**Micro brushed FPV quadcopter, 85 mm class**

**Who needs it and why**
- Indoor hobby racers fly by radio while watching live video from the craft. They want a palm-sized quadcopter that survives bad landings and is cheap to keep flying.

**Targets**
- Motor diagonal: 85 mm, the racing class.
- Swept outline across the diagonal: 155 mm at most. Height with antenna: 85 mm at most.
- Take-off mass: under 60 g.
- Full-throttle lift: at least 1.8 times the craft's weight, even with half the charge gone.
- Flight time: four minutes of mixed flying per charge.
- Control and video range: 40 m in a sports hall.

**Knocks and safety**
- No breakage in a hard landing that puts 15 N on one foot.
- In a frontal knock the lens must not be the first part of the camera's surroundings to be hit.
- A lost radio link or a jammed propeller must stop the motors.

**Must fit**
- The common small-frame hole pattern: M2 screws on a 25.5 mm square.
- Licence-free radio: control at 2.4 GHz, video at 5.8 GHz with 25 mW.

**Use and service**
- Dry indoor halls with hard floors or carpet.
- The pilot changes a worn motor, a propeller or the battery with hand tools and without soldering, leaving the camera in place.

**Business**
- 3,000 craft a year.
- A cheap product: cost matters at every choice.
- We are a small hobby-electronics maker with assembly benches, printers and a CNC router. Contract suppliers do board assembly, machining, moulding, sheet-metal work, cutting of soft materials and catalogue hardware.

**Design reasoning**

**What 56 grams has to lift**

The lift target drives everything, so I start with a mass budget. Four motors of the 8.5 x 20 mm coreless class weigh 20 g, a 480 mAh lithium polymer cell 13.2 g, and a camera with its transmitter and antenna 3.4 g. I allow about 19 g for frame, propellers, electronics and wiring, which gives 56 g.

I estimate 32 g of lift per motor on a full cell and 26 g on a half-spent one, so the worst ratio is 4 x 26 / 56 = 1.86. A 7 mm motor of the same length has 0.68 of the volume. If torque follows volume, four lift about 71 g while the craft loses only 6 g, a ratio of 1.4. That fails, so the larger motor stays.

The propellers sit straight on the motor shafts. At 0.7 mN m per ampere, less a little friction, 2.1 A gives about 1.4 mN m at full throttle. The motor is rated at 1.2 mN m continuous and 1.6 peak, so full throttle on a fresh cell is for bursts. Hover takes 1 A, or 0.6 mN m.

The cell gives 0.48 Ah x 3.7 V = 1.78 Wh. I estimate a mean of 17 W for a 50 g craft. Power grows with mass to the power of 1.5, so 56 g takes 20.2 W, and using 80 % of the charge gives 4.2 minutes. A 400 mAh cell is 6 mm shorter and 2.2 g lighter, but would give only 3.7. Four motors at full throttle draw 8.4 A, and the cell's 30 C rating allows 14 A.

**Open propellers, and how large**

Motors on an 85 mm circle stand 60.1 mm apart. A 55 mm propeller leaves 5.1 mm between neighbouring tips, but the camera cage sets the tighter limit: its side plates come within 29.0 mm of a rotor axis at blade height. A 58 mm propeller would have no gap left. At 55 mm the gap is 1.5 mm, but only while the arms are straight. If a hard landing bends an arm by 9 mm over its 42.5 mm, the motor tilts as a cantilever's end does, by about 1.5 x 9 / 42.5 = 0.32 rad. Its blades, 11 mm above the middle of the plate's thickness, move in by about 11 x 0.32 = 3.5 mm and can strike the cage. The side plates and the top plate's shoulders must be cut back there or the arms made stiffer.

Ducts would guard the blades. Four rings 1 mm thick and 10 mm high come to about 7 g in plastic, and 104 g of lift over 63 g is only 1.65. I leave them out and the blades stay exposed. Indoors these can cut a finger or injure an eye, so each propeller needs a guard round its outer side, much lighter than such a ring. The lift target leaves 104 / 1.8 - 56 = 1.8 g for all four. At 57.8 g the craft takes 21.1 W and still flies for 4.0 minutes. How so light a guard can be stiff enough to keep a finger off the blades, or where the frame can lose mass for a heavier one, has to be worked out.

**Two decks, with the cell underneath**

A moulded frame needs a large tool for 3,000 parts a year. Flat plates need only a router program, and I can change an arm without scrapping steel. The lower plate carries the motors, and a small top plate stands on three bought nylon standoffs at nose, left and right. The lower plate has all four holes of the 25.5 mm square.

The standoffs are 10 mm long because of what hangs between the decks: 3 mm board standoffs, a 1.2 mm board, 4.2 mm motor sockets and 1.5 mm of plug add up to 9.9 mm.

With the cell on top of the cage its centre would sit 41 mm higher, which raises the craft's centre of mass by 13.2/56 x 41 = 10 mm. I strap it under the lower plate on a foam pad, with its front end just behind the nose screw's head. The strap's underside clears the floor by 12.4 mm.

**The arm in a bad landing**

I compare carbon laminate with black glass-epoxy (FR4), both at 1.5 mm. Carbon is stiffer, and I estimate that an arm bears 40 N at its motor against 30 N. Glass-epoxy costs less and doesn't conduct, which suits a receiver aerial lying just over the plate. I choose FR4 and run the arms along its fibres.

With 15 N at a foot, I check the section beside a large window's tip, 29.5 mm from the motor. Counting only its 7.0 mm of unbroken width, 15 x 29.5 / (7.0 x 1.5² / 6) gives about 170 MPa, roughly half of what the laminate bears in bending. In 1 mm sheet the same landing gives 2.25 times that, about 380 MPa, with no margin. Further in, the ribs and the rim round the windows share the load, which a test must confirm.

The price is stiffness. I estimate that the foot sinks by up to 9 mm under 15 N. A crushed lithium cell can catch fire, so it has to stay off the floor. Feet 5 mm shorter would leave 7.4 mm under the strap, which is too little. The cups' feet give it 12.4 mm, a third more than the estimated sag.

**Rubber feet that hold the motors**

Each motor sits in a moulded TPU cup that grips the arm's ring, damps vibration and is also the landing foot. The 8.3 mm bore squeezes the 8.5 mm can. A 3 mm hole in the floor lets the pilot push a worn motor out with a rod. Clamps and screws at the ends of the arms would add parts and mass in the worst place.

Cups and propellers come four to a craft and wear out, so they pay for moulds. The propellers are PA6, in two hands, with like directions on each diagonal. Three crush ribs hold each on its 1 mm shaft. I estimate 14 N as the weakest grip: at 0.5 mm radius that is 7 mN m, against the 1.6 mN m peak.

**A cage that locks together**

The camera looks up by 20°, so that it looks ahead when the craft leans into forward flight. Two FR4 side plates slot over tongues on the top plate, and three 18 mm nylon spacers tie them together. The top plate's shoulders stand 0.15 mm proud of the spacers' ends, so tightening the screws springs the side plates against them and takes out the play.

The lens holder seats on the two front spacers. A foam pad presses from the third, and a die-cut EPDM yoke centres the camera. The lens ends about 2 mm behind the foremost corners of the side plates.

**Board and wires**

One six-layer FR4 board carries the processor, gyroscope, receiver and four motor switches. It hangs under the top plate on four nylon screws. The motor sockets face down over the nose and tail windows, so the plugs go in from below with the cage on. The leads run under the arms beneath cloth tape and enter each cup through a window.

The camera's twisted pair is the wire most likely to meet a blade. A slot in the board's edge pinches it about 5 mm inside the blades' path, and the rest loops under the board. The 31 mm receiver aerial is a quarter wave at 2.4 GHz. The 5.8 GHz dipole leans back above the rotors.

The cell's plug is the only isolator. Nothing cuts the cell off in flight, since that would drop the craft. A buzzer warns at 3.3 V and the throttle eases down at 3.0 V.

**Putting it together, and taking a motor out**

Standoffs, cups and motors go on the lower plate first, then the cell pad and strap. The cage is built separately: top plate, right side plate, board, front spacers, camera, rear spacer, left side plate. It drops on the standoffs and takes three screws. Motor plugs and tapes follow, then the propellers, and the cell last.

To change a motor, the pilot takes off the cell, propeller and tape, pulls the plug down and pushes the motor out through its cup. The cage stays on.

**Against the brief**

- Motor diagonal: met, 85 mm.
- Swept outline: met, 85 + 55 = 140 mm, which leaves the guards 7.5 mm at each end.
- Height: met, 80 mm at the antenna's tip.
- Mass: about 56 g by the budget, without guards; to be weighed with them.
- Lift: to be tested; estimated at 1.86 times the weight on a half-spent cell, without guards. With more than 1.8 g of guards it fails.
- Flight time: to be tested; estimated at 4.2 minutes without guards and 4.0 with 1.8 g of them, which leaves nothing in hand.
- Range: to be tested.
- Hard landing: to be tested. At 15 N the arm has about 170 MPa beside its window, but its root and the sag need a test. The strap has 12.4 mm under it against an estimated sag of 9 mm. At that sag turning blades reach the cage, which has to be mended before the test.
- Lens: met against a flat wall, about 2 mm behind the side plates' foremost corners.
- Motor stop: to be tested. The board senses a blocked motor's current, and firmware must switch off for that and for a lost link.
- Hole pattern: met on the lower plate.
- Radio: met by the choice of unit, 25 mW at 5.8 GHz and a 2.4 GHz receiver.
- Service: met. Motors, propellers and cell come off without soldering or opening the cage.
- Cost: not costed. Cups and propellers need injection moulds, and the guards may need one too.

The weak spot I accept is a battery plug rated at 9 A continuous that carries about that at full throttle. The blades' gap to the cage on such soft arms stays open. I don't accept the unguarded blades: that need is missed. The model below has no guards, and I won't release it until it has them and its blades clear the cage with an arm bent.

design.py (build123d, millimetres) builds the pieces and their assembly, and ends with product, the parts list, where each made piece names the folder of its shop programs. Its other words: bodies: what moves as one, the first standing still; joins: how the copies of a body hold; joints: a tree, each at 0 in the pose drawn; cables: drawn only; order: each copy with the way it comes from, and how far; show: about six seconds of the product at work; in_place: wound, tied or threaded where it sits; yearly: how many are made in a year; spec: the ratings, loads, sizes and flows of such a product; drives: what moves each axis; balances: it walks, flies, swims or balances. Part 1 of 2:

FILE: design.py
"""85 mm brushed FPV quadcopter: laminate frame, four 8520 coreless motors, camera cage, controller and cell."""
import math

from build123d import *


# The craft: x forward, y left, z up from the floor
HEADING = 225
WHEELBASE = 85
ARM = WHEELBASE / 2
PLATE = 1.5
ARM_PLATE_Z = 23.5  # keeps the cell off the floor when an arm sags by 9
POST_SQUARE = 25.5  # Whoop frame pattern
POST_RADIUS = POST_SQUARE / math.sqrt(2)
POST_ANGLES = (0, 90, 270)  # nose, left, right
POST_LENGTH, POST_TURN = 10, 15
TOP_PLATE_Z = ARM_PLATE_Z + PLATE + POST_LENGTH
DECK_Z = TOP_PLATE_Z + PLATE
THREAD, THREAD_PITCH = 2, 0.4
SCREW_HOLE = 2.2  # clearance for M2
SCREW_LENGTH, HEAD_D, HEAD_HEIGHT = 6, 3.5, 1.3  # nylon pan head M2x6
HEX_FLATS = 4
RELIEF_R = 0.6  # corner reliefs of the routed joints
LEAD_IN = 0.3
FOAM_SQUEEZE = 0.3  # share of a pad's thickness


# Arm plate: its arms lie along x and y, with the laminate's fibres
ARM_PLATE_TURN = 45
RING_D = 14
RING_BORE = 10.5
RING_BLEND = 6
WAIST, WAIST_AT = 6, 27
ROOT_SWEEP, TIP_SWEEP = 55, 40  # radii of the arm's edge inside and outside the waist
LOBE_R = 2.7
NOSE_FLANK, SIDE_FLANK = 27, 5  # degrees by which the lobes widen inward
NOTCH_R = 2.5
RIB = 4.2
NOSE_WINDOW, SIDE_WINDOW = 12.1, 9.1  # from the centre to each window's outer edge
WINDOW_R = 1

# Top plate
CAGE_WIDTH = 18
SHOULDER_NIP = 0.15  # proud of the spacers' ends: their screws spring each side plate over its shoulder with about 35 N
TONGUE = 6
SHOULDER_FRONT = 8.5
SHOULDER_REAR = 8.5
BEAK_WAIST = (13, 5.5)
BEAK_WINDOW = [(15.8, 0, 0.6), (5, 6, 1), (5, -6, 1)]

# Side plate: x forward, y up from the deck; corners are (x, y, radius)
SIDE_OUTLINE = [(8, -3.1, 2), (9, 2, 10), (10.6, 5.8, 10), (13.4, 9.8, 1.5), (7, 17.8, 3), (0, 17.7, 20), (-7.6, 15, 2), (-10.4, 10, 0), (-8.2, 3, 2), (-7.8, -3.1, 2)]
EAR_R = 3
EAR_BLEND = 0.8
SIDE_WINDOWS = [
    [(11.6, 9.5, 1), (7, 14.3, 1), (6.3, 7.2, 1), (9, 6.6, 1)],
    [(3.6, 10.2, 0.8), (0.6, 10.6, 0.8), (-1, 5, 0.8), (1.8, 4.2, 0.8)],
    [(-2.3, 9.8, 0.6), (-4.8, 10.3, 0.6), (-6.5, 4.2, 0.6), (-3.9, 3.8, 0.6)],
]
SLOT_PLAY = 0.1

# Camera VM275T: x along the lens, from the point between the two front spacers
CAMERA_AT = (5.4, 10)  # forward, and above the deck
CAMERA_TILT = 20
BARREL_D, BARREL_BACK = 7, -3.8  # M7 lens
LENS_D, LENS_BACK, LENS_FRONT = 10, 2.4, 4.1
LENS_RIM, LENS_DISH = 1.3, 0.7
GLASS_D, BEZEL_D, GLASS_SEAT = 2.8, 3.6, 2.7
HOLDER, HOLDER_R, HOLDER_FRONT = 9, 1, -1.6  # its front edges seat on the slanting faces of the two front spacers
BOARD_W, BOARD_H, CAMERA_BOARD = 14.5, 12, 0.8
SENSOR_BOARD_X, SENDER_BOARD_X = -5.2, -9  # front faces
SENSOR = (0.8, 5, 4.5)
SENDER_EAR = (5, 3.8)
SHIELD, SHIELD_Y = (1.5, 9, 8.6), -1.5
BUTTON, BUTTON_Y = (1.6, 4.6, 1.9), 4.4
BUTTON_KEY = (0.8, 1.8, 1.3)
HEADER_PIN, HEADER_Y, HEADER_Z = 0.6, (-5.4, -3.4), 5.2
CHIP, CHIP_PITCH, CHIP_COUNT, CHIP_Z = (0.5, 1, 0.5), 1.7, 8, 5.3
SENDER_CHIPS = [(-6.2, 7), (-4.4, 6.8), (-1.4, 5), (0.4, 4.4), (2.2, 5)]
CAMERA_LEAD_AT = ((4.6, -1.5), (5.8, -1.5))
SPACER_GAP = 5.8  # from the lens to each front spacer, whose corners clear the barrel
REAR_SPACER_Z = 3.2
YOKE_THICK, YOKE_SQUEEZE, YOKE_R = 3, 0.2, 0.5  # rubber round the lens holder, tight between the side plates and on the deck
ANTENNA_Y, ANTENNA_LEAN, ANTENNA_LAP = -4.7, 31, 2.5
COAX_D, COAX_BARE = 1.8, 7.5
SLEEVE_D, SLEEVE_LENGTH, SLEEVE_TAPER = 5, 11, 3
WHIP_D, ANTENNA_LENGTH = 3.1, 34.5
RADIATOR_D, QUARTER_WAVE = 0.9, 12.9  # 5.8 GHz
SHRINK_WALL = 0.3

# Motor 8520: z from the underside of its rear cap
MOTOR_D, MOTOR_LENGTH = 8.5, 20
MOTOR_Z = 10
CAN_WALL = 0.35
VENT_D, VENT_CIRCLE = 0.9, 5.6
SHAFT_D, SHAFT_OUT = 1, 6
TUBE_D, TUBE_BORE, TUBE_FROM, BOSS = 2.6, 2, 6, 0.4
BUSH_LENGTH, BUSH_PLAY = 1.5, 0.04
MAGNET_D, MAGNET_FROM, MAGNET_LENGTH = 6.2, 6.5, 12
WINDING_D, WINDING_BORE, WINDING_FROM, WINDING_LENGTH = 7.4, 6.5, 4.2, 14.3
COMMUTATOR_D, COMMUTATOR_FROM, COMMUTATOR_DISC = 1.8, 2, 1
CAP_HEIGHT, CAP_FLOOR, CAP_WALL = 3.8, 1.4, 0.7
BRUSH, BRUSH_Z, TERMINAL_D, TERMINAL_Y = (0.1, 3.2, 0.8), 2.9, 0.8, 2.3
END_FLOAT = 0.05

# Motor cup
CUP_D, CUP_BORE = 10, 8.3  # squeezes the 8.5 mm can
FOOT_D, FOOT_TOP, FOOT_R = 9.2, 8.8, 1.8
CUP_STEP = 10.2
CUP_FLOOR, FOOT_BORE = 1, 7.2
PUSH_HOLE = 3  # for a rod that pushes a worn motor out
GROOVE_D, GROOVE_NIP = 10.3, 0.1  # the motor swells the groove out to the ring, and the bead nips the plate
FLANGE_D, FLANGE_LIP, FLANGE_HEIGHT = 15, 0.6, 3.3
FLANGE_TOP_D = 9.6
BEAD_D, BEAD_HEIGHT = 12, 1.6  # under the ring
LEAD_WINDOW, LEAD_WINDOW_Z = (3.6, 4.8), 8.7  # passes the motor's plug
LEAD_SLIT, LEAD_SLIT_TOP = 1.8, 21.4

# Propeller: z from the blade plane
PROP_D = 55
BLADE_Z = 35.2
HUB_D, HUB_BORE, HUB_MOUTH = 4, 1.1, 1.2
HUB_RIBS, HUB_RIB_R, HUB_RIB_LENGTH, HUB_GRIP = 3, 0.2, 2, 0.92  # crush ribs on the 1 mm shaft: 14 to 27 N on or off
HUB_SEAT = MOTOR_Z + MOTOR_LENGTH + SHAFT_OUT - BLADE_Z  # the step that stops on the shaft's tip
HUB_VENT = 0.6
HUB_BAND = (-1.6, 1.1)
HUB_TOP, HUB_TIP_D = 2.7, 1.8
STEM_D, STEM_BOTTOM = 3, -4.2
EDGE_LAND = 0.35  # blunt enough for the melt to fill
# radius, leading edge y and z, trailing edge y and z, camber, thickness
BLADE = [
    (1, 1.4, 0.6, -1.5, -1.1, 0.1, 1.0),
    (4, 2.1, 0.7, -2.6, -1.2, 0.25, 1.0),
    (8, 2.8, 0.8, -3.5, -1.2, 0.35, 0.9),
    (12, 3.3, 0.8, -4.0, -1.0, 0.4, 0.9),
    (16, 3.6, 0.8, -4.1, -0.8, 0.4, 0.8),
    (20, 3.4, 0.8, -3.7, -0.5, 0.35, 0.8),
    (23, 2.9, 0.75, -3.1, -0.2, 0.25, 0.7),
    (25, 2.3, 0.7, -2.4, 0.0, 0.15, 0.65),
    (26.4, 1.6, 0.6, -1.6, 0.2, 0.08, 0.6),
    (27.15, 0.9, 0.5, -0.9, 0.3, 0.04, 0.5),
    (PROP_D / 2, 0.3, 0.45, -0.3, 0.35, 0.0, 0.4),
]
# joint, arm angle on the craft, turning (1: anticlockwise from above), blade angle and vent angle to the arm
ROTORS = [("rotor 1", 225, 1, 88, 5), ("rotor 2", 315, -1, 91, 20), ("rotor 3", 45, 1, 95, 45), ("rotor 4", 135, -1, 130, 25)]

# Flight controller: x along the rear left arm, y along the rear right one
CONTROLLER_OUTLINE = [(-12, -11.5, 4), (12, -11.5, 4), (12, 13.4, 1), (4.2, 21.2, 1), (-9.6, 21.2, 1.5), (-9.6, 10.8, 1.5), (-12, 8.4, 1.5)]
CONTROLLER_THICK, CONTROLLER_TURN = 1.2, 135
MOUNTS = [(1, 5.5), (1, -5.5), (-6, 6.5), (-6, -6.5)]  # on the craft; the board fits them one way only
MOUNT_LENGTH, MOUNT_SCREW_LENGTH, NUT_HEIGHT = 3, 8, 1.6
CONTROLLER_Z = TOP_PLATE_Z - MOUNT_LENGTH - CONTROLLER_THICK
PIN_PROUD = 0.6
SOCKET_WALL, PLUG_PLAY = 0.4, 0.05
MOTOR_SOCKET_AT = (8.85, 4)  # along and beside each arm, over the nose and tail windows, through which the plugs go in from below
MOTOR_SOCKET, MOTOR_SOCKET_SHIFT, MOTOR_PLUG_OUT = (3.2, 4.25, 4.2), 0.45, 1.5  # Molex PicoBlade 53047
MOTOR_PITCH, MOTOR_PIN, MOTOR_PIN_HOLE = 1.25, 0.4, 0.5
CELL_SOCKET_AT = (-7.3, 17.2)  # over the notch behind the right standoff; the plug stands out under the arm plate
CELL_SOCKET, CELL_PLUG_OUT = (3.4, 5.6, 6.4), 5  # BT2.0
CELL_PITCH, CELL_PIN, CELL_PIN_HOLE = 2, 1, 1.2
VIDEO_SOCKET_AT, VIDEO_SOCKET_TURN = (7.9, -7.9), 45  # its mouth faces the tail
VIDEO_SOCKET, VIDEO_PLUG_OUT, VIDEO_PITCH = (2.9, 4, 4.25), 2, 1  # JST SH
KEEPER_AT, KEEPER_WIDTH = (10, 7.6), 1.5  # a slot that pinches the camera's pair, 5 inside the blades' path
AERIAL_AT, AERIAL_HOLE = (-10.7, 6.6), 0.6
BUZZER_AT, BUZZER, BUZZER_HEIGHT, BUZZER_PORT = (-2.6, 17.5), 5, 2, 1

# Cell, pads and tapes
CELL, CELL_R, CELL_X = (36, 20, 8.5), 2, -2  # ends behind the nose screw's head
CELL_PAD = (12, 9, 3)
CELL_TOP = ARM_PLATE_Z - CELL_PAD[2] * (1 - FOAM_SQUEEZE)
CELL_LEAD_Y, CELL_LEAD_BEND = -5.3, 4  # the middle of the pair, and its bend under the plug
CELL_LEAD_Z = CELL_TOP - CELL[2] / 2
STRAP_WIDTH, STRAP_THICK = 4, 0.5
LEAD_TAPE, LEAD_TAPE_AT, LEAD_TUNNEL = (5, 6, 0.2), 26, (3.2, 1.4, 0.85)
CAMERA_PAD, CAMERA_PAD_Z = (4, 8, 2), 2.2
PAD_R = 1

# Wires
MOTOR_WIRE, VIDEO_WIRE, CELL_WIRE = 0.7, 0.8, 1.3
LEAD_PAIR, LEAD_BEND, LEAD_LOW, LEAD_RUN = 0.84, 2.45, 22.2, (22.5, 29)  # the motor leads' way under each arm
LEAD_SLACK = (13, 2.6)  # the crown of a bow across the arm, which lets the plug out of its window
# The middle of the camera's twisted pair in the controller's frame, as (x, y, z, direction, twist); under the board its loop is too short to reach a blade
VIDEO_DROP = (9.2, 4.2, 7.3, (0.35, 0.7, -0.6), 120)
VIDEO_LOOP = [(12.9, 6.3, -2.9, (0.8, -0.6, 0), 0), (15.3, 2.2, -2.4, (0.1, -1, 0.15), 80), (13.7, -2, -1.6, (-0.65, -0.75, 0.1), 160)]
AERIAL_WIRE, AERIAL_CORE, AERIAL_BEND = 0.7, 0.4, 3
AERIAL_DROP, AERIAL_WAY = 4.4, [(-10.4, -0.9), (-1.7, -1.4), (-1.7, -11.3), (-3.6, -14.9)]  # a quarter wave at 2.4 GHz

CRAFT = Rot(0, 0, HEADING)
LOW = (Align.CENTER, Align.CENTER, Align.MIN)
HIGH = (Align.CENTER, Align.CENTER, Align.MAX)
AHEAD = (Align.MIN, Align.CENTER, Align.CENTER)
BEHIND = (Align.MAX, Align.CENTER, Align.CENTER)


def turned(x, y, degrees):
    c, s = math.cos(math.radians(degrees)), math.sin(math.radians(degrees))
    return x * c - y * s, x * s + y * c


def in_cage(x, z):
    """A point of the camera's frame, as forward and above the deck."""
    dx, dz = turned(x, z, CAMERA_TILT)
    return CAMERA_AT[0] + dx, CAMERA_AT[1] + dz


SENDER_BACK = SENDER_BOARD_X - CAMERA_BOARD
REAR_SPACER_X = SENDER_BACK - SHIELD[0] - CAMERA_PAD[2] * (1 - FOAM_SQUEEZE) - HEX_FLATS / 2  # its flat squeezes the camera's pad
SPACERS = [in_cage(0, SPACER_GAP), in_cage(0, -SPACER_GAP), in_cage(REAR_SPACER_X, REAR_SPACER_Z)]
POSTS = [turned(POST_RADIUS, 0, a) for a in POST_ANGLES]
CONTROLLER_HOLES = [turned(x, y, -CONTROLLER_TURN) for x, y in MOUNTS]


def near(sketch, x, y):
    return sketch.vertices().sort_by_distance((x, y, 0))[0]


def rounded(corners):
    """A polygon of (x, y, radius) corners."""
    with BuildSketch(mode=Mode.PRIVATE) as shape:
        area = sum(a[0] * b[1] - b[0] * a[1] for a, b in zip(corners, corners[1:] + corners[:1]))
        Polygon(*[c[:2] for c in (corners if area > 0 else corners[::-1])], align=None)
        for x, y, r in corners:
            if r:
                fillet(near(shape, x, y), r)
    return shape.sketch


def inside_corners(sketch):
    """The sharp corners of a sketch's outline."""
    edges = sketch.faces()[0].outer_wire().order_edges()
    return [near(sketch, *tuple(b @ 0)[:2]) for a, b in zip(edges, edges[1:] + edges[:1]) if (a % 1).get_angle(b % 0) > 1]


def arm_shape():
    """One arm along +x, waisted between the body and its motor ring."""
    def edge(x, sweep):
        return x, WAIST / 2 + sweep - math.sqrt(sweep**2 - (x - WAIST_AT) ** 2)

    with BuildSketch(mode=Mode.PRIVATE) as arm:
        with BuildLine():
            root, waist, tip = edge(0, ROOT_SWEEP), (WAIST_AT, WAIST / 2), edge(ARM, TIP_SWEEP)
            RadiusArc(root, waist, -ROOT_SWEEP)
            RadiusArc(waist, tip, -TIP_SWEEP)
            mirror(about=Plane.XZ)
            Line(root, (0, -root[1]))
            Line(tip, (ARM, -tip[1]))
        make_face()
        with Locations((ARM, 0)):
            Circle(RING_D / 2)
        fillet([v for v in arm.vertices() if WAIST_AT + 1 < v.X < ARM], RING_BLEND)
    return arm.sketch


def lobe_shape(flank):
    """A standoff's lobe along +x, widening toward the body."""
    x, y = turned(0, LOBE_R, -flank)
    foot = y + (POST_RADIUS + x - WAIST) * math.tan(math.radians(flank))
    with BuildSketch(mode=Mode.PRIVATE) as lobe:
        with BuildLine():
            Polyline((POST_RADIUS + x, y), (WAIST, foot), (WAIST, -foot), (POST_RADIUS + x, -y))
            ThreePointArc((POST_RADIUS + x, -y), (POST_RADIUS + LOBE_R, 0), (POST_RADIUS + x, y))
        make_face()
    return lobe.sketch


def window_shape(reach):
    """A triangular window along +x, between two ribs."""
    apex = RIB / math.sqrt(2)
    return rounded([(apex, 0, WINDOW_R), (reach, apex - reach, WINDOW_R), (reach, reach - apex, WINDOW_R)])


def arm_plate_sketch():
    arm, nose, side = arm_shape(), lobe_shape(NOSE_FLANK), lobe_shape(SIDE_FLANK)
    nose_window, side_window = window_shape(NOSE_WINDOW), window_shape(SIDE_WINDOW)
    with BuildSketch(mode=Mode.PRIVATE) as plate:
        with PolarLocations(0, 4):
            add(arm)
        with PolarLocations(0, 2, -ARM_PLATE_TURN):
            add(nose)
        with PolarLocations(0, 2, ARM_PLATE_TURN):
            add(side)
        fillet(inside_corners(plate), NOTCH_R)
        with PolarLocations(0, 2, -ARM_PLATE_TURN):
            add(nose_window, mode=Mode.SUBTRACT)
        with PolarLocations(0, 2, ARM_PLATE_TURN):
            add(side_window, mode=Mode.SUBTRACT)
    return plate.sketch


def make_arm_plate():
    outline = arm_plate_sketch()
    with BuildPart() as plate:
        extrude(outline, PLATE, dir=(0, 0, 1))
        with Locations((0, 0, PLATE)):
            with PolarLocations(ARM, 4):
                Hole(RING_BORE / 2)
            with PolarLocations(POST_RADIUS, 4, ARM_PLATE_TURN):
                Hole(SCREW_HOLE / 2)
    return plate.part


def top_plate_sketch():
    half, r = CAGE_WIDTH / 2 + SHOULDER_NIP, TONGUE / 2
    flank = math.degrees(math.atan2(BEAK_WAIST[1], POST_RADIUS - BEAK_WAIST[0]) - math.asin(r / math.hypot(BEAK_WAIST[1], POST_RADIUS - BEAK_WAIST[0])))
    x, y = turned(0, r, -flank)
    left = [(POST_RADIUS + x, y, 0), (*BEAK_WAIST, 15), (SHOULDER_FRONT, half, 1), (-SHOULDER_REAR, half, 2)]
    body, window = rounded(left + [(a, -b, c) for a, b, c in left[::-1]]), rounded(BEAK_WINDOW)
    with BuildSketch(mode=Mode.PRIVATE) as plate:
        add(body)
        with Locations((POST_RADIUS, 0)):
            Circle(r)
        SlotCenterToCenter(2 * POST_RADIUS, TONGUE, rotation=90)  # the tongues pass through the side plates
        with GridLocations(TONGUE + 2 * RELIEF_R, 2 * half, 2, 2):
            Circle(RELIEF_R, mode=Mode.SUBTRACT)
        add(window, mode=Mode.SUBTRACT)
    return plate.sketch


def make_top_plate():
    outline = top_plate_sketch()
    with BuildPart() as plate:
        extrude(outline, PLATE, dir=(0, 0, 1))
        with Locations(*[(x, y, PLATE) for x, y in POSTS + MOUNTS]):
            Hole(SCREW_HOLE / 2)
    return plate.part


def side_plate_sketch():
    body, windows = rounded(SIDE_OUTLINE), [rounded(w) for w in SIDE_WINDOWS]
    x, y = (TONGUE + SLOT_PLAY) / 2, (PLATE + SLOT_PLAY) / 2
    with BuildSketch(mode=Mode.PRIVATE) as plate:
        add(body)
        with Locations(SPACERS[2]):
            Circle(EAR_R)
        fillet(inside_corners(plate), EAR_BLEND)
        add(windows, mode=Mode.SUBTRACT)
        with Locations((0, -PLATE / 2)):
            Rectangle(2 * x, 2 * y, mode=Mode.SUBTRACT)
            with Locations((x - RELIEF_R, y), (RELIEF_R - x, y), (x, RELIEF_R - y), (-x, RELIEF_R - y)):  # the reliefs spare the bar under the slot
                Circle(RELIEF_R, mode=Mode.SUBTRACT)
    return plate.sketch


def make_side_plate():
    outline = side_plate_sketch()
    with BuildPart() as plate:
        extrude(outline, PLATE, dir=(0, 0, 1))
        with Locations(*[(x, y, PLATE) for x, y in SPACERS]):
            Hole(SCREW_HOLE / 2)
    return plate.part


def make_hex_spacer(length):
    with BuildPart() as spacer:
        with BuildSketch():
            RegularPolygon(HEX_FLATS / 2, 6, major_radius=False)
            Circle(THREAD / 2, mode=Mode.SUBTRACT)
        extrude(amount=length)
        chamfer(spacer.edges().filter_by(GeomType.CIRCLE), THREAD_PITCH / 2)
    return spacer.part


def make_screw(length):
    with BuildPart() as screw:
        Cylinder(HEAD_D / 2, HEAD_HEIGHT, align=LOW)
        fillet(screw.edges().sort_by(Axis.Z)[-1], 0.8)
        Cylinder(THREAD / 2, length, align=HIGH)
        chamfer(screw.edges().sort_by(Axis.Z)[0], 0.25)
        for plane in (Plane.XZ, Plane.YZ):  # cross recess
            with BuildSketch(plane):
                Polygon((-0.4, 0.3), (0.4, 0.3), (1.1, HEAD_HEIGHT), (-1.1, HEAD_HEIGHT), align=None)
            extrude(amount=0.25, both=True, mode=Mode.SUBTRACT)
    return screw.part


def cup_bore_profile():
    """The cup's hollow, from the hole in its floor to its mouth, as (radius, z)."""
    top = ARM_PLATE_Z + PLATE + FLANGE_HEIGHT
    return [(PUSH_HOLE / 2, 0), (PUSH_HOLE / 2, CUP_FLOOR), (FOOT_BORE / 2 - 0.1, CUP_FLOOR), (FOOT_BORE / 2, MOTOR_Z),
            (CUP_BORE / 2, MOTOR_Z), (CUP_BORE / 2, top - LEAD_IN), (CUP_BORE / 2 + LEAD_IN, top)]


def make_motor_cup():
    """The leads leave by the window and lie in the slit, both on the -x side."""
    under, over, bore = ARM_PLATE_Z + GROOVE_NIP, ARM_PLATE_Z + PLATE, cup_bore_profile()
    crown, lip = (FLANGE_TOP_D / 2, bore[-1][1]), (FLANGE_D / 2, over + FLANGE_LIP)
    with BuildPart() as cup:
        with BuildSketch(Plane.XZ) as profile:
            with BuildLine():
                Polyline(crown, *bore[::-1], (FOOT_D / 2, 0), (FOOT_D / 2, FOOT_TOP), (CUP_D / 2, CUP_STEP),
                         (CUP_D / 2, under - BEAD_HEIGHT), (BEAD_D / 2, under - FLANGE_LIP), (BEAD_D / 2, under),
                         (GROOVE_D / 2, under), (GROOVE_D / 2, over), (FLANGE_D / 2, over), lip)
                RadiusArc(lip, crown, -FLANGE_D / 2)
            make_face()
            fillet(near(profile, FOOT_D / 2, 0), FOOT_R)
        revolve(axis=Axis.Z)
        with BuildSketch(Plane.YZ):
            with Locations((0, LEAD_WINDOW_Z)):
                RectangleRounded(*LEAD_WINDOW, 0.8)
            with Locations((0, (LEAD_WINDOW_Z + LEAD_SLIT_TOP) / 2)):
                SlotOverall(LEAD_SLIT_TOP - LEAD_WINDOW_Z, LEAD_SLIT, rotation=90)
        extrude(amount=-CUP_D, mode=Mode.SUBTRACT)
    return cup.part


def camber_line(station):
    """Leading edge, middle and trailing edge of a blade section, as (y, z)."""
    _, lead_y, lead_z, trail_y, trail_z, camber, _ = station
    return (lead_y, lead_z), ((lead_y + trail_y) / 2, (lead_z + trail_z) / 2 + camber), (trail_y, trail_z)


def make_propeller(turning):
    with BuildPart() as propeller:
        for station in BLADE:
            line = [(y * turning, z) for y, z in camber_line(station)]
            halves = (EDGE_LAND / 2, station[6] / 2, EDGE_LAND / 2)
            with BuildSketch(Plane.YZ.offset(station[0])):
                with BuildLine():
                    upper = Spline(*[(y, z + h) for (y, z), h in zip(line, halves)])
                    lower = Spline(*[(y, z - h) for (y, z), h in zip(line, halves)][::-1])
                    Line(upper @ 1, lower @ 0)
                    Line(lower @ 1, upper @ 0)
                make_face()
        blade = loft(mode=Mode.PRIVATE)
        with BuildSketch(Plane.XZ):
            with BuildLine():
                Polyline((HUB_TIP_D / 2, HUB_TOP), (0, HUB_TOP), (0, STEM_BOTTOM + HUB_BORE / 2 + LEAD_IN), (HUB_BORE / 2 + LEAD_IN, STEM_BOTTOM),
                         (STEM_D / 2 - 0.05, STEM_BOTTOM), (STEM_D / 2, HUB_BAND[0] - 0.4), (HUB_D / 2, HUB_BAND[0]), (HUB_D / 2, HUB_BAND[1]))
                TangentArc((HUB_D / 2, HUB_BAND[1]), (HUB_TIP_D / 2, HUB_TOP), tangent=(-0.25, 1))
            make_face()
        revolve(axis=Axis.Z)
        with PolarLocations(0, 2):
            add(blade)
        with Locations((0, 0, STEM_BOTTOM)):
            Cone(HUB_MOUTH / 2, HUB_BORE / 2, HUB_SEAT - HUB_RIB_LENGTH - STEM_BOTTOM, align=LOW, mode=Mode.SUBTRACT)
        with BuildSketch(Plane.XY.offset(HUB_SEAT)):
            Circle(HUB_BORE / 2)
            with PolarLocations(HUB_GRIP / 2 + HUB_RIB_R, HUB_RIBS):
                Circle(HUB_RIB_R, mode=Mode.SUBTRACT)
        extrude(amount=-HUB_RIB_LENGTH, mode=Mode.SUBTRACT)
        with Locations((0, 0, HUB_TOP)):
            Hole(HUB_VENT / 2, HUB_TOP - HUB_SEAT)
    return propeller.part


def make_propeller_ccw():
    return make_propeller(1)


def make_propeller_cw():
    return make_propeller(-1)


def make_ring(outside, bore, start, length):
    """A plain ring on the motor's axis: bearing tube, bush, magnet or winding."""
    with BuildPart() as ring:
        with BuildSketch(Plane.XY.offset(start)):
            Circle(outside / 2)
            Circle(bore / 2, mode=Mode.SUBTRACT)
        extrude(amount=length)
    return ring.part


def make_motor_can():
    with BuildPart() as can:
        Cylinder(MOTOR_D / 2, MOTOR_LENGTH, align=LOW)
        fillet(can.edges().sort_by(Axis.Z)[-1], 0.5)
        Cylinder(MOTOR_D / 2 - CAN_WALL, MOTOR_LENGTH - CAN_WALL, align=LOW, mode=Mode.SUBTRACT)
        with Locations((0, 0, MOTOR_LENGTH)):
            Hole(TUBE_D / 2)
            with PolarLocations(VENT_CIRCLE / 2, 4):
                Hole(VENT_D / 2)
    return can.part


def make_motor_cap():
    with BuildPart() as cap:
        Cylinder(MOTOR_D / 2 - CAN_WALL, CAP_HEIGHT, align=LOW)
        with Locations((0, 0, CAP_HEIGHT)):
            Hole(MOTOR_D / 2 - CAN_WALL - CAP_WALL, CAP_HEIGHT - CAP_FLOOR)
            with PolarLocations(TERMINAL_Y, 2, 90):
                Hole(TERMINAL_D / 2)
    return cap.part


def make_motor_brush(turning):
    """A terminal post through the cap, with a leaf that trails on the commutator."""
    lean = -turning * math.degrees(math.asin((COMMUTATOR_D + BRUSH[0]) / 2 / TERMINAL_Y))
    with BuildPart() as brush:
        with Locations((0, TERMINAL_Y, 0)):
            Cylinder(TERMINAL_D / 2, BRUSH_Z + BRUSH[2], align=LOW)
        with Locations(Location((0, TERMINAL_Y, BRUSH_Z), lean)):
            Box(*BRUSH, align=(Align.CENTER, Align.MAX, Align.CENTER))
    return brush.part


def make_motor_shaft():
    with BuildPart() as shaft:
        with Locations((0, 0, CAP_FLOOR + END_FLOAT)):
            Cylinder(SHAFT_D / 2, MOTOR_LENGTH + SHAFT_OUT - CAP_FLOOR - END_FLOAT, align=LOW)
        chamfer(shaft.edges().filter_by(GeomType.CIRCLE), 0.15)
    return shaft.part


def make_motor_commutator():
    """Segments, the disc that carries the winding, and a collar that takes the propeller's pull on the lower bush."""
    with BuildPart() as commutator:
        with Locations((0, 0, COMMUTATOR_FROM)):
            Cylinder(COMMUTATOR_D / 2, TUBE_FROM - END_FLOAT - COMMUTATOR_FROM, align=LOW)
        with Locations((0, 0, WINDING_FROM)):
            Cylinder(WINDING_BORE / 2, COMMUTATOR_DISC, align=LOW)
        Hole(SHAFT_D / 2)
    return commutator.part


def make_camera_lens():
    dish = LENS_FRONT - LENS_DISH
    with BuildPart() as lens:
        with BuildSketch():
            Polygon((BARREL_BACK, GLASS_D / 2 + 1), (GLASS_SEAT, GLASS_D / 2 - 0.4), (GLASS_SEAT, BEZEL_D / 2), (dish, BEZEL_D / 2),
                    (dish + 0.2, LENS_D / 2 - LENS_RIM - 0.3), (LENS_FRONT, LENS_D / 2 - LENS_RIM), (LENS_FRONT, LENS_D / 2 - 0.3),
                    (LENS_FRONT - 0.3, LENS_D / 2), (LENS_BACK, LENS_D / 2), (LENS_BACK, BARREL_D / 2), (BARREL_BACK, BARREL_D / 2), align=None)
        revolve(axis=Axis.X)
    return lens.part


def make_camera_bezel():
    with BuildPart() as bezel:
        with BuildSketch(Plane.YZ.offset(GLASS_SEAT)):
            Circle(BEZEL_D / 2)
            Circle(GLASS_D / 2, mode=Mode.SUBTRACT)
        extrude(amount=LENS_FRONT - LENS_DISH - GLASS_SEAT)
    return bezel.part


def make_camera_glass():
    rim = (LENS_FRONT - LENS_DISH, GLASS_D / 2)
    crown = (LENS_FRONT - LENS_DISH / 2, 0)
    with BuildPart() as glass:
        with BuildSketch():
            with BuildLine():
                Polyline(crown, (GLASS_SEAT, 0), (GLASS_SEAT, GLASS_D / 2), rim)
                TangentArc(crown, rim, tangent=(0, 1))
            make_face()
        revolve(axis=Axis.X)
    return glass.part


def make_camera_holder():
    with BuildPart() as holder:
        with BuildSketch(Plane.YZ.offset(SENSOR_BOARD_X)):
            RectangleRounded(HOLDER, HOLDER, HOLDER_R)
            Circle(BARREL_D / 2, mode=Mode.SUBTRACT)
        extrude(amount=HOLDER_FRONT - SENSOR_BOARD_X)
    return holder.part


def yoke_corners():
    """The yoke's outline about the lens, across and up, as (x, y, radius)."""
    tilt = math.radians(CAMERA_TILT)
    foot = -(CAMERA_AT[1] + YOKE_SQUEEZE + SENSOR_BOARD_X * math.sin(tilt)) / math.cos(tilt)
    side, jaw = CAGE_WIDTH / 2 + YOKE_SQUEEZE, (HOLDER - YOKE_SQUEEZE) / 2
    half = [(side, foot, YOKE_R), (side, HOLDER / 2, YOKE_R), (jaw, HOLDER / 2, HOLDER_R), (jaw, -jaw, HOLDER_R)]
    return half + [(-x, y, r) for x, y, r in half[::-1]]


def make_camera_yoke():
    """It centres and levels the camera in the cage."""
    outline = rounded(yoke_corners())
    with BuildPart() as yoke:
        extrude(outline, YOKE_THICK, dir=(0, 0, 1))
    return yoke.part


def make_sensor_board():
    with BuildPart() as board:
        with Locations((SENSOR_BOARD_X, 0, 0)):
            Box(CAMERA_BOARD, BOARD_W, BOARD_H, align=BEHIND)
            Box(*SENSOR, align=AHEAD)
    return board.part


def make_sender_board():
    with BuildPart() as board:
        with BuildSketch(Plane.YZ.offset(SENDER_BOARD_X)):
            Rectangle(BOARD_W, BOARD_H)
            with Locations((-BOARD_W / 2, BOARD_H / 2)):
                Rectangle(*SENDER_EAR, align=Align.MIN)
        extrude(amount=-CAMERA_BOARD)
    return board.part


def make_block(size, align):
    """A plain small part of the camera: shield, header pin, chip or key."""
    with BuildPart() as block:
        Box(*size, align=align)
    return block.part


def make_camera_button():
    with BuildPart() as button:
        Box(*BUTTON, align=(Align.MAX, Align.CENTER, Align.MAX))
        with Locations((-BUTTON[0], 0, 0)):
            Box(BUTTON_KEY[0] + 0.2, BUTTON_KEY[1] + 0.8, BUTTON_KEY[2] / 2, align=(Align.MIN, Align.CENTER, Align.MAX), mode=Mode.SUBTRACT)
    return button.part


def make_antenna_coax():
    with BuildPart() as coax:
        Cylinder(COAX_D / 2, COAX_BARE + SLEEVE_LENGTH, align=LOW)
        Cylinder(RADIATOR_D / 2, COAX_BARE + SLEEVE_LENGTH + QUARTER_WAVE, align=LOW)
    return coax.part


def make_antenna_sleeve():
    with BuildPart() as sleeve:
        with Locations((0, 0, COAX_BARE + SLEEVE_LENGTH)):
            Cylinder(SLEEVE_D / 2 - SHRINK_WALL, SLEEVE_LENGTH - 2 * SHRINK_WALL, align=HIGH)
            Hole(COAX_D / 2)
        with Locations((0, 0, COAX_BARE + SLEEVE_LENGTH - 1)):
            Cylinder(SLEEVE_D / 2 - 2 * SHRINK_WALL, SLEEVE_LENGTH, align=HIGH, mode=Mode.SUBTRACT)
    return sleeve.part


def make_antenna_cover():
    """Heat shrink: drawn in under the sleeve, open at the tip."""
    shoulder = COAX_BARE + SLEEVE_LENGTH
    outside = [(SLEEVE_D / 2 - 2 * SHRINK_WALL, COAX_BARE - SHRINK_WALL, 0), (SLEEVE_D / 2, COAX_BARE + SHRINK_WALL, 0.5), (SLEEVE_D / 2, shoulder + 0.5, 3),
               (WHIP_D / 2, shoulder + SLEEVE_TAPER, 4), (WHIP_D / 2, ANTENNA_LENGTH, 0)]
    inside = [(r - SHRINK_WALL, z + (SHRINK_WALL / 2 if k < 2 else 0), corner and corner - SHRINK_WALL) for k, (r, z, corner) in enumerate(outside)]
    wall = rounded(outside + inside[::-1])
    with BuildPart() as cover:
        with BuildSketch(Plane.XZ):
            add(wall)
        revolve(axis=Axis.Z)
    return cover.part


def make_antenna_joint():
    """The solder that ties the coax's braid to the transmitter."""
    with BuildPart() as joint:
        with Locations(Location((COAX_D / 2, 0, 0), (0, ANTENNA_LEAN - CAMERA_TILT, 0))):
            Box(COAX_D, COAX_D + 1.4, ANTENNA_LAP, align=(Align.MAX, Align.CENTER, Align.MIN))
        fillet(joint.edges().filter_by(lambda e: abs(e.length - ANTENNA_LAP) < 0.01).group_by(Axis.X)[0], 1)
        Hole(COAX_D / 2)
    return joint.part


def motor_pins(turning):
    """A motor socket's plus and switched pin, in its arm's frame."""
    along, beside = MOTOR_SOCKET_AT
    return [(along + side * MOTOR_PITCH / 2, -turning * beside - MOTOR_SOCKET_SHIFT) for side in (1, -1)]


def cell_pins():
    """The cell socket's plus and minus pin."""
    return [(CELL_SOCKET_AT[0], CELL_SOCKET_AT[1] + side * CELL_PITCH / 2) for side in (1, -1)]


def controller_sketch():
    outline, edge = rounded(CONTROLLER_OUTLINE), CONTROLLER_OUTLINE[1][0]
    with BuildSketch(mode=Mode.PRIVATE) as board:
        add(outline)
        with Locations((edge, KEEPER_AT[1])):
            SlotCenterToCenter(2 * (edge - KEEPER_AT[0]), KEEPER_WIDTH, mode=Mode.SUBTRACT)
        fillet(inside_corners(board), KEEPER_WIDTH / 2)
    return board.sketch


def make_controller():
    outline = controller_sketch()
    with BuildPart() as board:
        extrude(outline, CONTROLLER_THICK, dir=(0, 0, 1))
        with Locations(*CONTROLLER_HOLES):
            Hole(SCREW_HOLE / 2)
        with Locations(*[turned(x, y, rotor[1] - CONTROLLER_TURN) for rotor in ROTORS for x, y in motor_pins(rotor[2])]):
            Hole(MOTOR_PIN_HOLE / 2)
        with Locations(*cell_pins()):
            Hole(CELL_PIN_HOLE / 2)
        with Locations(AERIAL_AT):
            Hole(AERIAL_HOLE / 2)
    return board.part


def socket_shell(size):
    """A socket open toward +z, with a keyway in its +x wall."""
    with BuildPart(mode=Mode.PRIVATE) as shell:
        Box(*size, align=LOW)
        with Locations((0, 0, 3 * SOCKET_WALL)):
            Box(size[0] - 2 * SOCKET_WALL, size[1] - 2 * SOCKET_WALL, size[2], align=LOW, mode=Mode.SUBTRACT)
            with Locations((size[0] / 2, 0, 0)):
                Box(2 * SOCKET_WALL, size[1] / 3, size[2], align=LOW, mode=Mode.SUBTRACT)
    return shell.part


def make_plug(size, grip):
    """The keyed plug of such a socket, where it sits."""
    with BuildPart() as plug:
        with BuildSketch(Plane.XY.offset(3 * SOCKET_WALL)):
            Rectangle(size[0] - 2 * (SOCKET_WALL + PLUG_PLAY), size[1] - 2 * (SOCKET_WALL + PLUG_PLAY))
            Rectangle(size[0] / 2, size[1] / 3 - 2 * PLUG_PLAY, align=(Align.MIN, Align.CENTER))
        extrude(amount=size[2] - 3 * SOCKET_WALL)
        chamfer(plug.edges().group_by(Axis.Z)[0], 0.2)
        with Locations((0, 0, size[2])):
            Box(size[0], size[1], grip, align=LOW)
    return plug.part


def make_upright_socket(size, pin, pitch, shift=0):
    """A socket whose two pins go through the board."""
    shell = socket_shell(size)
    with BuildPart() as socket:
        add(shell)
        with Locations((-shift, 0, 0)), GridLocations(0, pitch, 1, 2):
            Cylinder(pin / 2, CONTROLLER_THICK + PIN_PROUD, align=HIGH)
    return socket.part


def make_buzzer():
    with BuildPart() as buzzer:
        Box(BUZZER, BUZZER, BUZZER_HEIGHT, align=LOW)
        chamfer(buzzer.edges().filter_by(Axis.Z), SOCKET_WALL)
        with Locations((0, 0, BUZZER_HEIGHT)):
            Hole(BUZZER_PORT / 2, SOCKET_WALL)
    return buzzer.part


def make_aerial():
    """The receiver's wire: down from the board, then over the ribs beside the nose window."""
    with BuildPart() as aerial:
        with BuildLine():
            FilletPolyline((*AERIAL_AT, 0), *[(x, y, -AERIAL_DROP) for x, y in [AERIAL_AT, *AERIAL_WAY]], radius=AERIAL_BEND)
        with BuildSketch(), Locations(AERIAL_AT):
            Circle(AERIAL_WIRE / 2)
        sweep()
        with Locations(AERIAL_AT):
            Cylinder(AERIAL_CORE / 2, CONTROLLER_THICK + PIN_PROUD, align=LOW)
    return aerial.part


def make_pad(size):
    with BuildPart() as pad:
        with BuildSketch():
            RectangleRounded(size[0], size[1], PAD_R)
        extrude(amount=size[2])
    return pad.part


def make_camera_pad():
    return make_pad(CAMERA_PAD)


def make_cell_pad():
    return make_pad(CELL_PAD)


def make_cell():
    with BuildPart() as cell:
        Box(*CELL, align=HIGH)
        fillet(cell.edges().filter_by(Axis.X), CELL_R)
        fillet(cell.faces().filter_by(Axis.X).edges(), CELL_R / 4)
    return cell.part


def make_strap():
    """Taut round the cell and over the web between the side windows."""
    web, top, side, bottom = RIB / math.sqrt(2) + STRAP_WIDTH / 2 + 0.1, ARM_PLATE_Z + PLATE, CELL[1] / 2, CELL_TOP - CELL[2]
    run, drop = side - CELL_R - web, top - CELL_TOP + CELL_R
    slope = math.atan2(drop, run) - math.asin(CELL_R / math.hypot(run, drop))
    left = [(web, top, 0), (side, top - (side - web) * math.tan(slope), CELL_R), (side, bottom, CELL_R)]
    inside = rounded(left + [(-y, z, r) for y, z, r in left[::-1]])
    with BuildPart() as strap:
        with BuildSketch(Plane.YZ):
            add(inside)
            offset(amount=STRAP_THICK)
            add(inside, mode=Mode.SUBTRACT)
        extrude(amount=STRAP_WIDTH / 2, both=True)
    return strap.part


def make_lead_tape():
    """Stuck under an arm, bridging its motor's leads."""
    length, width, thick = LEAD_TAPE
    foot, crown, depth = LEAD_TUNNEL
    half = [(width / 2, 0), (foot / 2, 0), (crown / 2, -depth)]
    face = half + [(-y, z) for y, z in half[::-1]]
    with BuildPart() as tape:
        with BuildSketch(Plane.YZ):
            Polygon(*face, *[(y, z - thick) for y, z in face[::-1]], align=None)
        extrude(amount=length / 2, both=True)
    return tape.part


# Places
CAMERA = CRAFT * Pos(CAMERA_AT[0], 0, DECK_Z + CAMERA_AT[1]) * Rot(0, -CAMERA_TILT, 0)
ANTENNA = CAMERA * Pos(SENDER_BACK, ANTENNA_Y, BOARD_H / 2 + SENDER_EAR[1] - ANTENNA_LAP) * Rot(0, CAMERA_TILT - ANTENNA_LEAN, 0) * Pos(-COAX_D / 2, 0, 0)
BUTTONS = [CAMERA * Pos(x - CAMERA_BOARD, BUTTON_Y, BOARD_H / 2 + 0.3) for x in (SENSOR_BOARD_X, SENDER_BOARD_X)]
ARMS = [CRAFT * Rot(0, 0, rotor[1]) for rotor in ROTORS]
MOTORS = [arm * Pos(ARM, 0, MOTOR_Z) for arm in ARMS]
PROPELLERS = [arm * Pos(ARM, 0, BLADE_Z) * Rot(0, 0, rotor[3]) for arm, rotor in zip(ARMS, ROTORS)]
BOARD = CRAFT * Pos(0, 0, CONTROLLER_Z) * Rot(0, 0, CONTROLLER_TURN)
MOTOR_SOCKETS = [arm * Pos(MOTOR_SOCKET_AT[0], -rotor[2] * MOTOR_SOCKET_AT[1], CONTROLLER_Z) * Rot(0, 0, 90) * Rot(180, 0, 0) for arm, rotor in zip(ARMS, ROTORS)]
CELL_PORT = BOARD * Pos(*CELL_SOCKET_AT) * Rot(180, 0, 0)
VIDEO_PORT = BOARD * Location(VIDEO_SOCKET_AT, VIDEO_SOCKET_TURN) * Pos(-VIDEO_SOCKET[2] / 2, 0, -VIDEO_SOCKET[0] / 2) * Rot(0, 90, 0)
CAGE_SIDE = CAGE_WIDTH / 2 + SHOULDER_NIP + PLATE  # the side plates are drawn flat on the shoulders, before their screws close the nip


def toward(place, *direction):
    return list((Location((0, 0, 0), place.orientation) * Pos(*direction)).position.normalized())


def via(place, *stations):
    """Points of a cable, each (x, y, z, direction), given in the frame of place."""
    return [["frame", list((place * Pos(x, y, z)).position), toward(place, *way)] for x, y, z, way in stations]


def wire(d, colour, through):
    return {"d": d, "finish": f"{colour} plastic", "through": through}


def motor_lead(arm, turning, k, colour):
    """From the plug down through its window, in a slack bow under the arm, down the cup's slit and up to a terminal.
    The plus lead (k = 0) ends on opposite terminals of the two kinds of motor."""
    x, y = motor_pins(turning)[k]
    side = turning * (2 * k - 1)
    plug = CONTROLLER_Z - MOTOR_SOCKET[2] - MOTOR_PLUG_OUT
    slit, pair = ARM - (MOTOR_D + MOTOR_WIRE) / 2 - PLUG_PLAY, side * LEAD_PAIR / 2
    under = ARM_PLATE_Z - MOTOR_WIRE / 2 - 2 * PLUG_PLAY
    return wire(MOTOR_WIRE, colour, via(
        arm, (x, y, plug, (0, 0, -1)), (x, y, LEAD_LOW + LEAD_BEND, (0, 0, -1)), (x, y + turning * LEAD_BEND, LEAD_LOW, (0, turning, 0)),
        (LEAD_SLACK[0], turning * LEAD_SLACK[1] + pair, LEAD_LOW, (1, 0, 0)),
        *[(along, pair, under, (1, 0, 0)) for along in LEAD_RUN], (slit - LEAD_BEND, pair, LEAD_SLIT_TOP - 0.8, (1, 0, -0.3)),
        (slit, pair, LEAD_SLIT_TOP - 4.2, (0, 0, -1)), (slit, pair, MOTOR_Z, (0, 0, -1)),
        ((slit + ARM) / 2, (pair + side * TERMINAL_Y) / 2, MOTOR_Z - LEAD_BEND, (ARM - slit, side * TERMINAL_Y - pair, 0)),
        (ARM, side * TERMINAL_Y, MOTOR_Z, (0, 0, 1))))


def strand(station, aside):
    """One wire's station beside the middle of a twisted pair."""
    *middle, way, twist = station
    across = Vector(0, 0, 1).cross(Vector(way)).normalized().rotate(Axis((0, 0, 0), way), twist)
    return (*(Vector(middle) + across * aside), way)


def video_lead(k, colour):
    """From the transmitter down behind the deck, through the controller's slot and in a loop under the board to its plug.
    The plus lead (k = 0) ends on the socket's pin 1, which carries 5 V and lies toward the middle of the board; pin 2 is ground."""
    side = 0.5 - k
    return wire(VIDEO_WIRE, colour, [
        *via(CAMERA, (SENDER_BACK, *CAMERA_LEAD_AT[1 - k], (-1, 0, 0))),
        *via(BOARD, strand(VIDEO_DROP, side * VIDEO_PITCH), *[(KEEPER_AT[0] + VIDEO_WIRE / 2, KEEPER_AT[1] + side * KEEPER_WIDTH / 2, z, (0, 0, -1)) for z in (CONTROLLER_THICK, 0)],
             *[strand(station, side * VIDEO_PITCH) for station in VIDEO_LOOP]),
        *via(VIDEO_PORT, (0, side * VIDEO_PITCH, VIDEO_SOCKET[2] + VIDEO_PLUG_OUT, (0, 0, -1)))])


def cell_lead(k, colour):
    """From the plug aft beside the cell, and round its corner into its rear end; it stays under the arm plate."""
    x, y = turned(*cell_pins()[k], CONTROLLER_TURN)
    plug, rear = CONTROLLER_Z - CELL_SOCKET[2] - CELL_PLUG_OUT, CELL_X - CELL[0] / 2
    centre, low = (turned(*CELL_SOCKET_AT, CONTROLLER_TURN)[1] + CELL_LEAD_Y) / 2, plug - CELL_LEAD_BEND
    return wire(CELL_WIRE, colour, via(
        CRAFT, (x, y, plug, (0, 0, -1)), (x - CELL_LEAD_BEND, y, low, (-1, 0, 0)), (rear, y, CELL_LEAD_Z, (-1, 0, 0)),
        (rear + y - centre, centre, CELL_LEAD_Z, (0, 1, 0)), (rear, 2 * centre - y, CELL_LEAD_Z, (1, 0, 0))))

if __name__ == "__main__":
    side_plate, screw, cup = make_side_plate(), make_screw(SCREW_LENGTH), make_motor_cup()
    board_screw, board_standoff, board_nut = make_screw(MOUNT_SCREW_LENGTH), make_hex_spacer(MOUNT_LENGTH), make_hex_spacer(NUT_HEIGHT)
    standoff, spacer = make_hex_spacer(POST_LENGTH), make_hex_spacer(CAGE_WIDTH)
    ccw, cw = make_propeller_ccw(), make_propeller_cw()
    can, cap, shaft, commutator = make_motor_can(), make_motor_cap(), make_motor_shaft(), make_motor_commutator()
    brush, brush_cw = make_motor_brush(1), make_motor_brush(-1)
    tube = make_ring(TUBE_D, TUBE_BORE, TUBE_FROM, MOTOR_LENGTH + BOSS - TUBE_FROM)
    bush = make_ring(TUBE_BORE, SHAFT_D + BUSH_PLAY, 0, BUSH_LENGTH)
    magnet = make_ring(MAGNET_D, TUBE_D, MAGNET_FROM, MAGNET_LENGTH)
    winding = make_ring(WINDING_D, WINDING_BORE, WINDING_FROM, WINDING_LENGTH)
    motor_socket, motor_plug = make_upright_socket(MOTOR_SOCKET, MOTOR_PIN, MOTOR_PITCH, MOTOR_SOCKET_SHIFT), make_plug(MOTOR_SOCKET, MOTOR_PLUG_OUT)
    pin = make_block((SENSOR_BOARD_X - CAMERA_BOARD - SENDER_BOARD_X, HEADER_PIN, HEADER_PIN), AHEAD)
    tape = make_lead_tape()
    chip, button, key = make_block(CHIP, AHEAD), make_camera_button(), make_block(BUTTON_KEY, AHEAD)
    cans, bushes_z = [motor * Rot(0, 0, rotor[4]) for motor, rotor in zip(MOTORS, ROTORS)], (TUBE_FROM, MOTOR_LENGTH + BOSS - BUSH_LENGTH)
    motors, motors_cw = MOTORS[0::2], MOTORS[1::2]
    assembly = Compound(children=[
        CRAFT * Pos(0, 0, ARM_PLATE_Z) * Rot(0, 0, ARM_PLATE_TURN) * make_arm_plate(),  # Arm plate-1
        CRAFT * Pos(0, 0, TOP_PLATE_Z) * make_top_plate(),  # Top plate-1
        *[CRAFT * Pos(0, y, DECK_Z) * Rot(90, 0, 0) * side_plate for y in (CAGE_SIDE, PLATE - CAGE_SIDE)],  # Side plate
        *[CRAFT * Pos(x, y, ARM_PLATE_Z + PLATE) * Rot(0, 0, POST_TURN) * standoff for x, y in POSTS],  # Standoff
        *[CRAFT * Pos(x, CAGE_WIDTH / 2, DECK_Z + z) * Rot(90, 0, CAMERA_TILT + a) * spacer for (x, z), a in zip(SPACERS, (0, 0, 30))],  # Cross spacer
        *[CRAFT * Pos(x, y, ARM_PLATE_Z) * Rot(180, 0, 0) * screw for x, y in POSTS],  # Screw
        *[CRAFT * Pos(x, y, DECK_Z) * screw for x, y in POSTS],  # Screw
        *[CRAFT * Pos(x, s * CAGE_SIDE, DECK_Z + z) * Rot(-90 * s, 0, 0) * screw for s in (1, -1) for x, z in SPACERS],  # Screw
        *[arm * Pos(ARM, 0, 0) * cup for arm in ARMS],  # Motor cup
        *[place * can for place in cans[0::2]],  # Motor can
        *[motor * tube for motor in motors],  # Motor tube
        *[motor * Pos(0, 0, z) * bush for motor in motors for z in bushes_z],  # Motor bush
        *[motor * magnet for motor in motors],  # Motor magnet
        *[motor * cap for motor in motors],  # Motor cap
        *[motor * Rot(0, 0, a) * brush for motor in motors for a in (0, 180)],  # Motor brush
        *[motor * shaft for motor in motors],  # Motor shaft
        *[motor * commutator for motor in motors],  # Motor commutator
        *[motor * winding for motor in motors],  # Motor winding
        *[place * can for place in cans[1::2]],  # Motor can CW
        *[motor * tube for motor in motors_cw],  # Motor tube CW
        *[motor * Pos(0, 0, z) * bush for motor in motors_cw for z in bushes_z],  # Motor bush CW
        *[motor * magnet for motor in motors_cw],  # Motor magnet CW
        *[motor * cap for motor in motors_cw],  # Motor cap CW
        *[motor * Rot(0, 0, a) * brush_cw for motor in motors_cw for a in (0, 180)],  # Motor brush CW
        *[motor * shaft for motor in motors_cw],  # Motor shaft CW
        *[motor * commutator for motor in motors_cw],  # Motor commutator CW
        *[motor * winding for motor in motors_cw],  # Motor winding CW
        *[place * ccw for place in PROPELLERS[0::2]],  # Propeller CCW
        *[place * cw for place in PROPELLERS[1::2]],  # Propeller CW
        CAMERA * make_camera_lens(),  # Camera lens-1
        CAMERA * make_camera_bezel(),  # Camera bezel-1
        CAMERA * make_camera_glass(),  # Camera glass-1
        CAMERA * make_camera_holder(),  # Camera holder-1
        CAMERA * make_sensor_board(),  # Camera sensor board-1
        CAMERA * make_sender_board(),  # Transmitter board-1
        CAMERA * Pos(SENDER_BACK, SHIELD_Y, 0) * make_block(SHIELD, BEHIND),  # Transmitter shield-1
        *[CAMERA * Pos(SENDER_BOARD_X, y, z) * pin for y in HEADER_Y for z in (HEADER_Z, -HEADER_Z)],  # Camera header pin
        *[CAMERA * Pos(SENSOR_BOARD_X, (k - (CHIP_COUNT - 1) / 2) * CHIP_PITCH, CHIP_Z) * chip for k in range(CHIP_COUNT)],  # Camera chip
        *[CAMERA * Pos(SENDER_BOARD_X, y, z) * chip for y, z in SENDER_CHIPS],  # Camera chip
        *[place * button for place in BUTTONS],  # Camera button
        *[place * Pos(-BUTTON[0], 0, 0) * key for place in BUTTONS],  # Camera key
        ANTENNA * make_antenna_coax(),  # Antenna coax-1
        ANTENNA * make_antenna_joint(),  # Antenna joint-1
        ANTENNA * make_antenna_sleeve(),  # Antenna sleeve-1
        ANTENNA * make_antenna_cover(),  # Antenna cover-1
        CAMERA * Pos(SENDER_BACK - SHIELD[0], SHIELD_Y, CAMERA_PAD_Z) * Rot(0, -90, 0) * make_camera_pad(),  # Camera pad-1
        CAMERA * Plane.YZ.offset(SENSOR_BOARD_X).location * make_camera_yoke(),  # Camera yoke-1
        BOARD * make_controller(),  # Controller-1
        *[CRAFT * Pos(x, y, DECK_Z) * board_screw for x, y in MOUNTS],  # Board screw
        *[CRAFT * Pos(x, y, TOP_PLATE_Z - MOUNT_LENGTH) * board_standoff for x, y in MOUNTS],  # Board standoff
        *[CRAFT * Pos(x, y, CONTROLLER_Z - NUT_HEIGHT) * board_nut for x, y in MOUNTS],  # Board nut
        BOARD * make_aerial(),  # Receiver aerial-1
        BOARD * Pos(*BUZZER_AT) * Rot(180, 0, 0) * make_buzzer(),  # Buzzer-1
        *[place * motor_socket for place in MOTOR_SOCKETS],  # Motor socket
        *[place * motor_plug for place in MOTOR_SOCKETS],  # Motor plug
        VIDEO_PORT * socket_shell(VIDEO_SOCKET),  # Video socket-1
        VIDEO_PORT * make_plug(VIDEO_SOCKET, VIDEO_PLUG_OUT),  # Video plug-1
        CELL_PORT * make_upright_socket(CELL_SOCKET, CELL_PIN, CELL_PITCH),  # Cell socket-1
        CELL_PORT * make_plug(CELL_SOCKET, CELL_PLUG_OUT),  # Cell plug-1
        *[arm * Pos(LEAD_TAPE_AT, 0, ARM_PLATE_Z) * tape for arm in ARMS],  # Lead tape
        CRAFT * Pos(0, 0, ARM_PLATE_Z - CELL_PAD[2]) * make_cell_pad(),  # Cell pad-1
        CRAFT * Pos(CELL_X, 0, CELL_TOP) * make_cell(),  # Cell-1
        CRAFT * make_strap(),  # Cell strap-1
    ])

# Two part numbers, wired for opposite turning and with their brushes set to suit: the ending of their pieces' names, and the motor
MOTOR_KINDS = {1: ("", "coreless brushed motor 8520 CCW, 3.7 V 2 A, 50000 rpm, with white and black leads"),
               -1: (" CW", "coreless brushed motor 8520 CW, 3.7 V 2 A, 50000 rpm, with red and blue leads")}
MOTOR_PIECES = {"can": ("steel", "chrome", 1.45), "tube": ("brass", "nickel", 0.25), "bush": ("sintered bronze", "bronze", 0.02),
                "magnet": ("neodymium magnet", "dark grey paint", 2.2), "cap": ("PBT-GF30", "white plastic", 0.15), "brush": ("phosphor bronze", "silver", 0.02),
                "shaft": ("stainless steel 420", "stainless steel", 0.15), "commutator": ("PBT-GF30", "brass", 0.07), "winding": ("copper", "copper", 0.65)}
VIDEO = "camera and 5.8 GHz 25 mW video transmitter VM275T, 3.3 to 5 V, 0.2 A, with dipole and lead"
CARBON, NYLON = "#2b2e33 plastic", "#17171a plastic"
PROPELLER_COPIES = ["Propeller CCW-1", "Propeller CW-1", "Propeller CCW-2", "Propeller CW-2"]
ON_CONTROLLER = ["Motor socket-1", "Motor socket-2", "Motor socket-3", "Motor socket-4", "Video socket-1", "Cell socket-1", "Buzzer-1", "Receiver aerial-1"]
CAMERA_COUNTS = {"Camera lens": 1, "Camera bezel": 1, "Camera glass": 1, "Camera holder": 1, "Camera sensor board": 1, "Transmitter board": 1, "Transmitter shield": 1,
                 "Camera header pin": 4, "Camera chip": CHIP_COUNT + len(SENDER_CHIPS), "Camera button": 2, "Camera key": 2, "Antenna coax": 1, "Antenna joint": 1, "Antenna sleeve": 1, "Antenna cover": 1}
UP, DOWN, LEFT, RIGHT = [0, 0, 1], [0, 0, -1], toward(CRAFT, 0, 1, 0), toward(CRAFT, 0, -1, 0)
FLIGHT = [(1, (1, 1, 1, 1)), (1.5, (6, 6, 6, 6)), (1, (5, 3, 3, 5)), (1, (3, 3, 5, 5)), (1, (5, 3, 5, 3)), (1, (2, 2, 2, 2))]


def copies(name, *numbers):
    return [f"{name}-{n}" for n in numbers]


def of_motor(n, part, count=1):
    """The copies of that part in motor n."""
    first = (n - 1) // 2 * count + 1
    return copies(f"Motor {part}{MOTOR_KINDS[ROTORS[n - 1][2]][0]}", *range(first, first + count))


def rotor_parts(n):
    return of_motor(n, "shaft") + of_motor(n, "commutator") + of_motor(n, "winding")


def motor_parts(n):
    return [copy for part in MOTOR_PIECES for copy in of_motor(n, part, 2 if part in ("bush", "brush") else 1)]


def bought(name, material, finish, grams, **more):
    return {"bought": name, "material": material, "finish": finish, "grams": grams, **more}


def thread(male, end):
    return [{"male": male, "d": THREAD, "pitch": THREAD_PITCH, "from": [0, 0, 0], "to": [0, 0, end]}]


product = {
    "name": "85 mm brushed FPV quadcopter",
    "yearly": 3000,
    "pieces": {
        "Arm plate": {"folder": "arm_plate", "material": "FR4", "finish": CARBON},
        "Top plate": {"folder": "top_plate", "material": "FR4", "finish": CARBON},
        "Side plate": {"folder": "side_plate", "material": "FR4", "finish": CARBON},
        "Motor cup": {"folder": "motor_cup", "material": "TPU", "finish": NYLON},
        "Propeller CCW": {"folder": "propeller_ccw", "material": "PA6", "finish": "#f5342e plastic"},
        "Propeller CW": {"folder": "propeller_cw", "material": "PA6", "finish": "#f5342e plastic"},
        "Controller": {"folder": "controller", "material": "FR4", "finish": "black plastic"},
        "Camera yoke": {"folder": "camera_yoke", "material": "rubber EPDM", "finish": "black rubber"},
        "Camera pad": {"folder": "camera_pad", "material": "foam", "finish": "black rubber"},
        "Cell pad": {"folder": "cell_pad", "material": "foam", "finish": "black rubber"},
        "Standoff": bought("nylon hexagon standoff M2 x 10, female", "PA6", NYLON, 0.12, threads=thread(False, POST_LENGTH)),
        "Cross spacer": bought("nylon hexagon standoff M2 x 18, female", "PA6", NYLON, 0.22, threads=thread(False, CAGE_WIDTH)),
        "Screw": bought("nylon pan head screw M2x6, cross recess", "PA6", "#0d0e12 plastic", 0.03, threads=thread(True, -SCREW_LENGTH)),
        "Board screw": bought("nylon pan head screw M2x8, cross recess", "PA6", "#0d0e12 plastic", 0.04, threads=thread(True, -MOUNT_SCREW_LENGTH)),
        "Board standoff": bought("nylon hexagon standoff M2 x 3, female", "PA6", NYLON, 0.04, threads=thread(False, MOUNT_LENGTH)),
        "Board nut": bought("nylon hexagon nut M2", "PA6", NYLON, 0.02, threads=thread(False, NUT_HEIGHT)),
        **{f"Motor {part}{ending}": bought(motor, *stuff) for ending, motor in MOTOR_KINDS.values() for part, stuff in MOTOR_PIECES.items()},
        "Camera lens": bought(VIDEO, "PC", "#1b1d26 plastic", 0.5),
        "Camera bezel": bought(VIDEO, "aluminium", "chrome", 0.01),
        "Camera glass": bought(VIDEO, "glass", "clear", 0.02),
        "Camera holder": bought(VIDEO, "PC", NYLON, 0.2),
        "Camera sensor board": bought(VIDEO, "FR4", "#1d2220 plastic", 0.55),
        "Transmitter board": bought(VIDEO, "FR4", "#1d2220 plastic", 0.7),
        "Transmitter shield": bought(VIDEO, "nickel silver", "nickel", 0.4),
        "Camera header pin": bought(VIDEO, "brass", "nickel", 0.01),
        "Camera chip": bought(VIDEO, "ceramic", "#c9c4ae plastic", 0.002),
        "Camera button": bought(VIDEO, "PA6", "#ecebdd plastic", 0.03),
        "Camera key": bought(VIDEO, "PA6", "#3c4658 plastic", 0.005),
        "Antenna coax": bought(VIDEO, "copper", "#b9a79c plastic", 0.25),
        "Antenna joint": bought(VIDEO, "tin", "nickel", 0.06),
        "Antenna sleeve": bought(VIDEO, "brass", "brass", 0.45),
        "Antenna cover": bought(VIDEO, "HDPE", "#2c3242 plastic", 0.1),  # polyolefin heat shrink
        "Motor socket": bought("socket Molex PicoBlade 53047-0210, 2 pin 1.25 mm, 2.5 A", "PA6", "white plastic", 0.05),
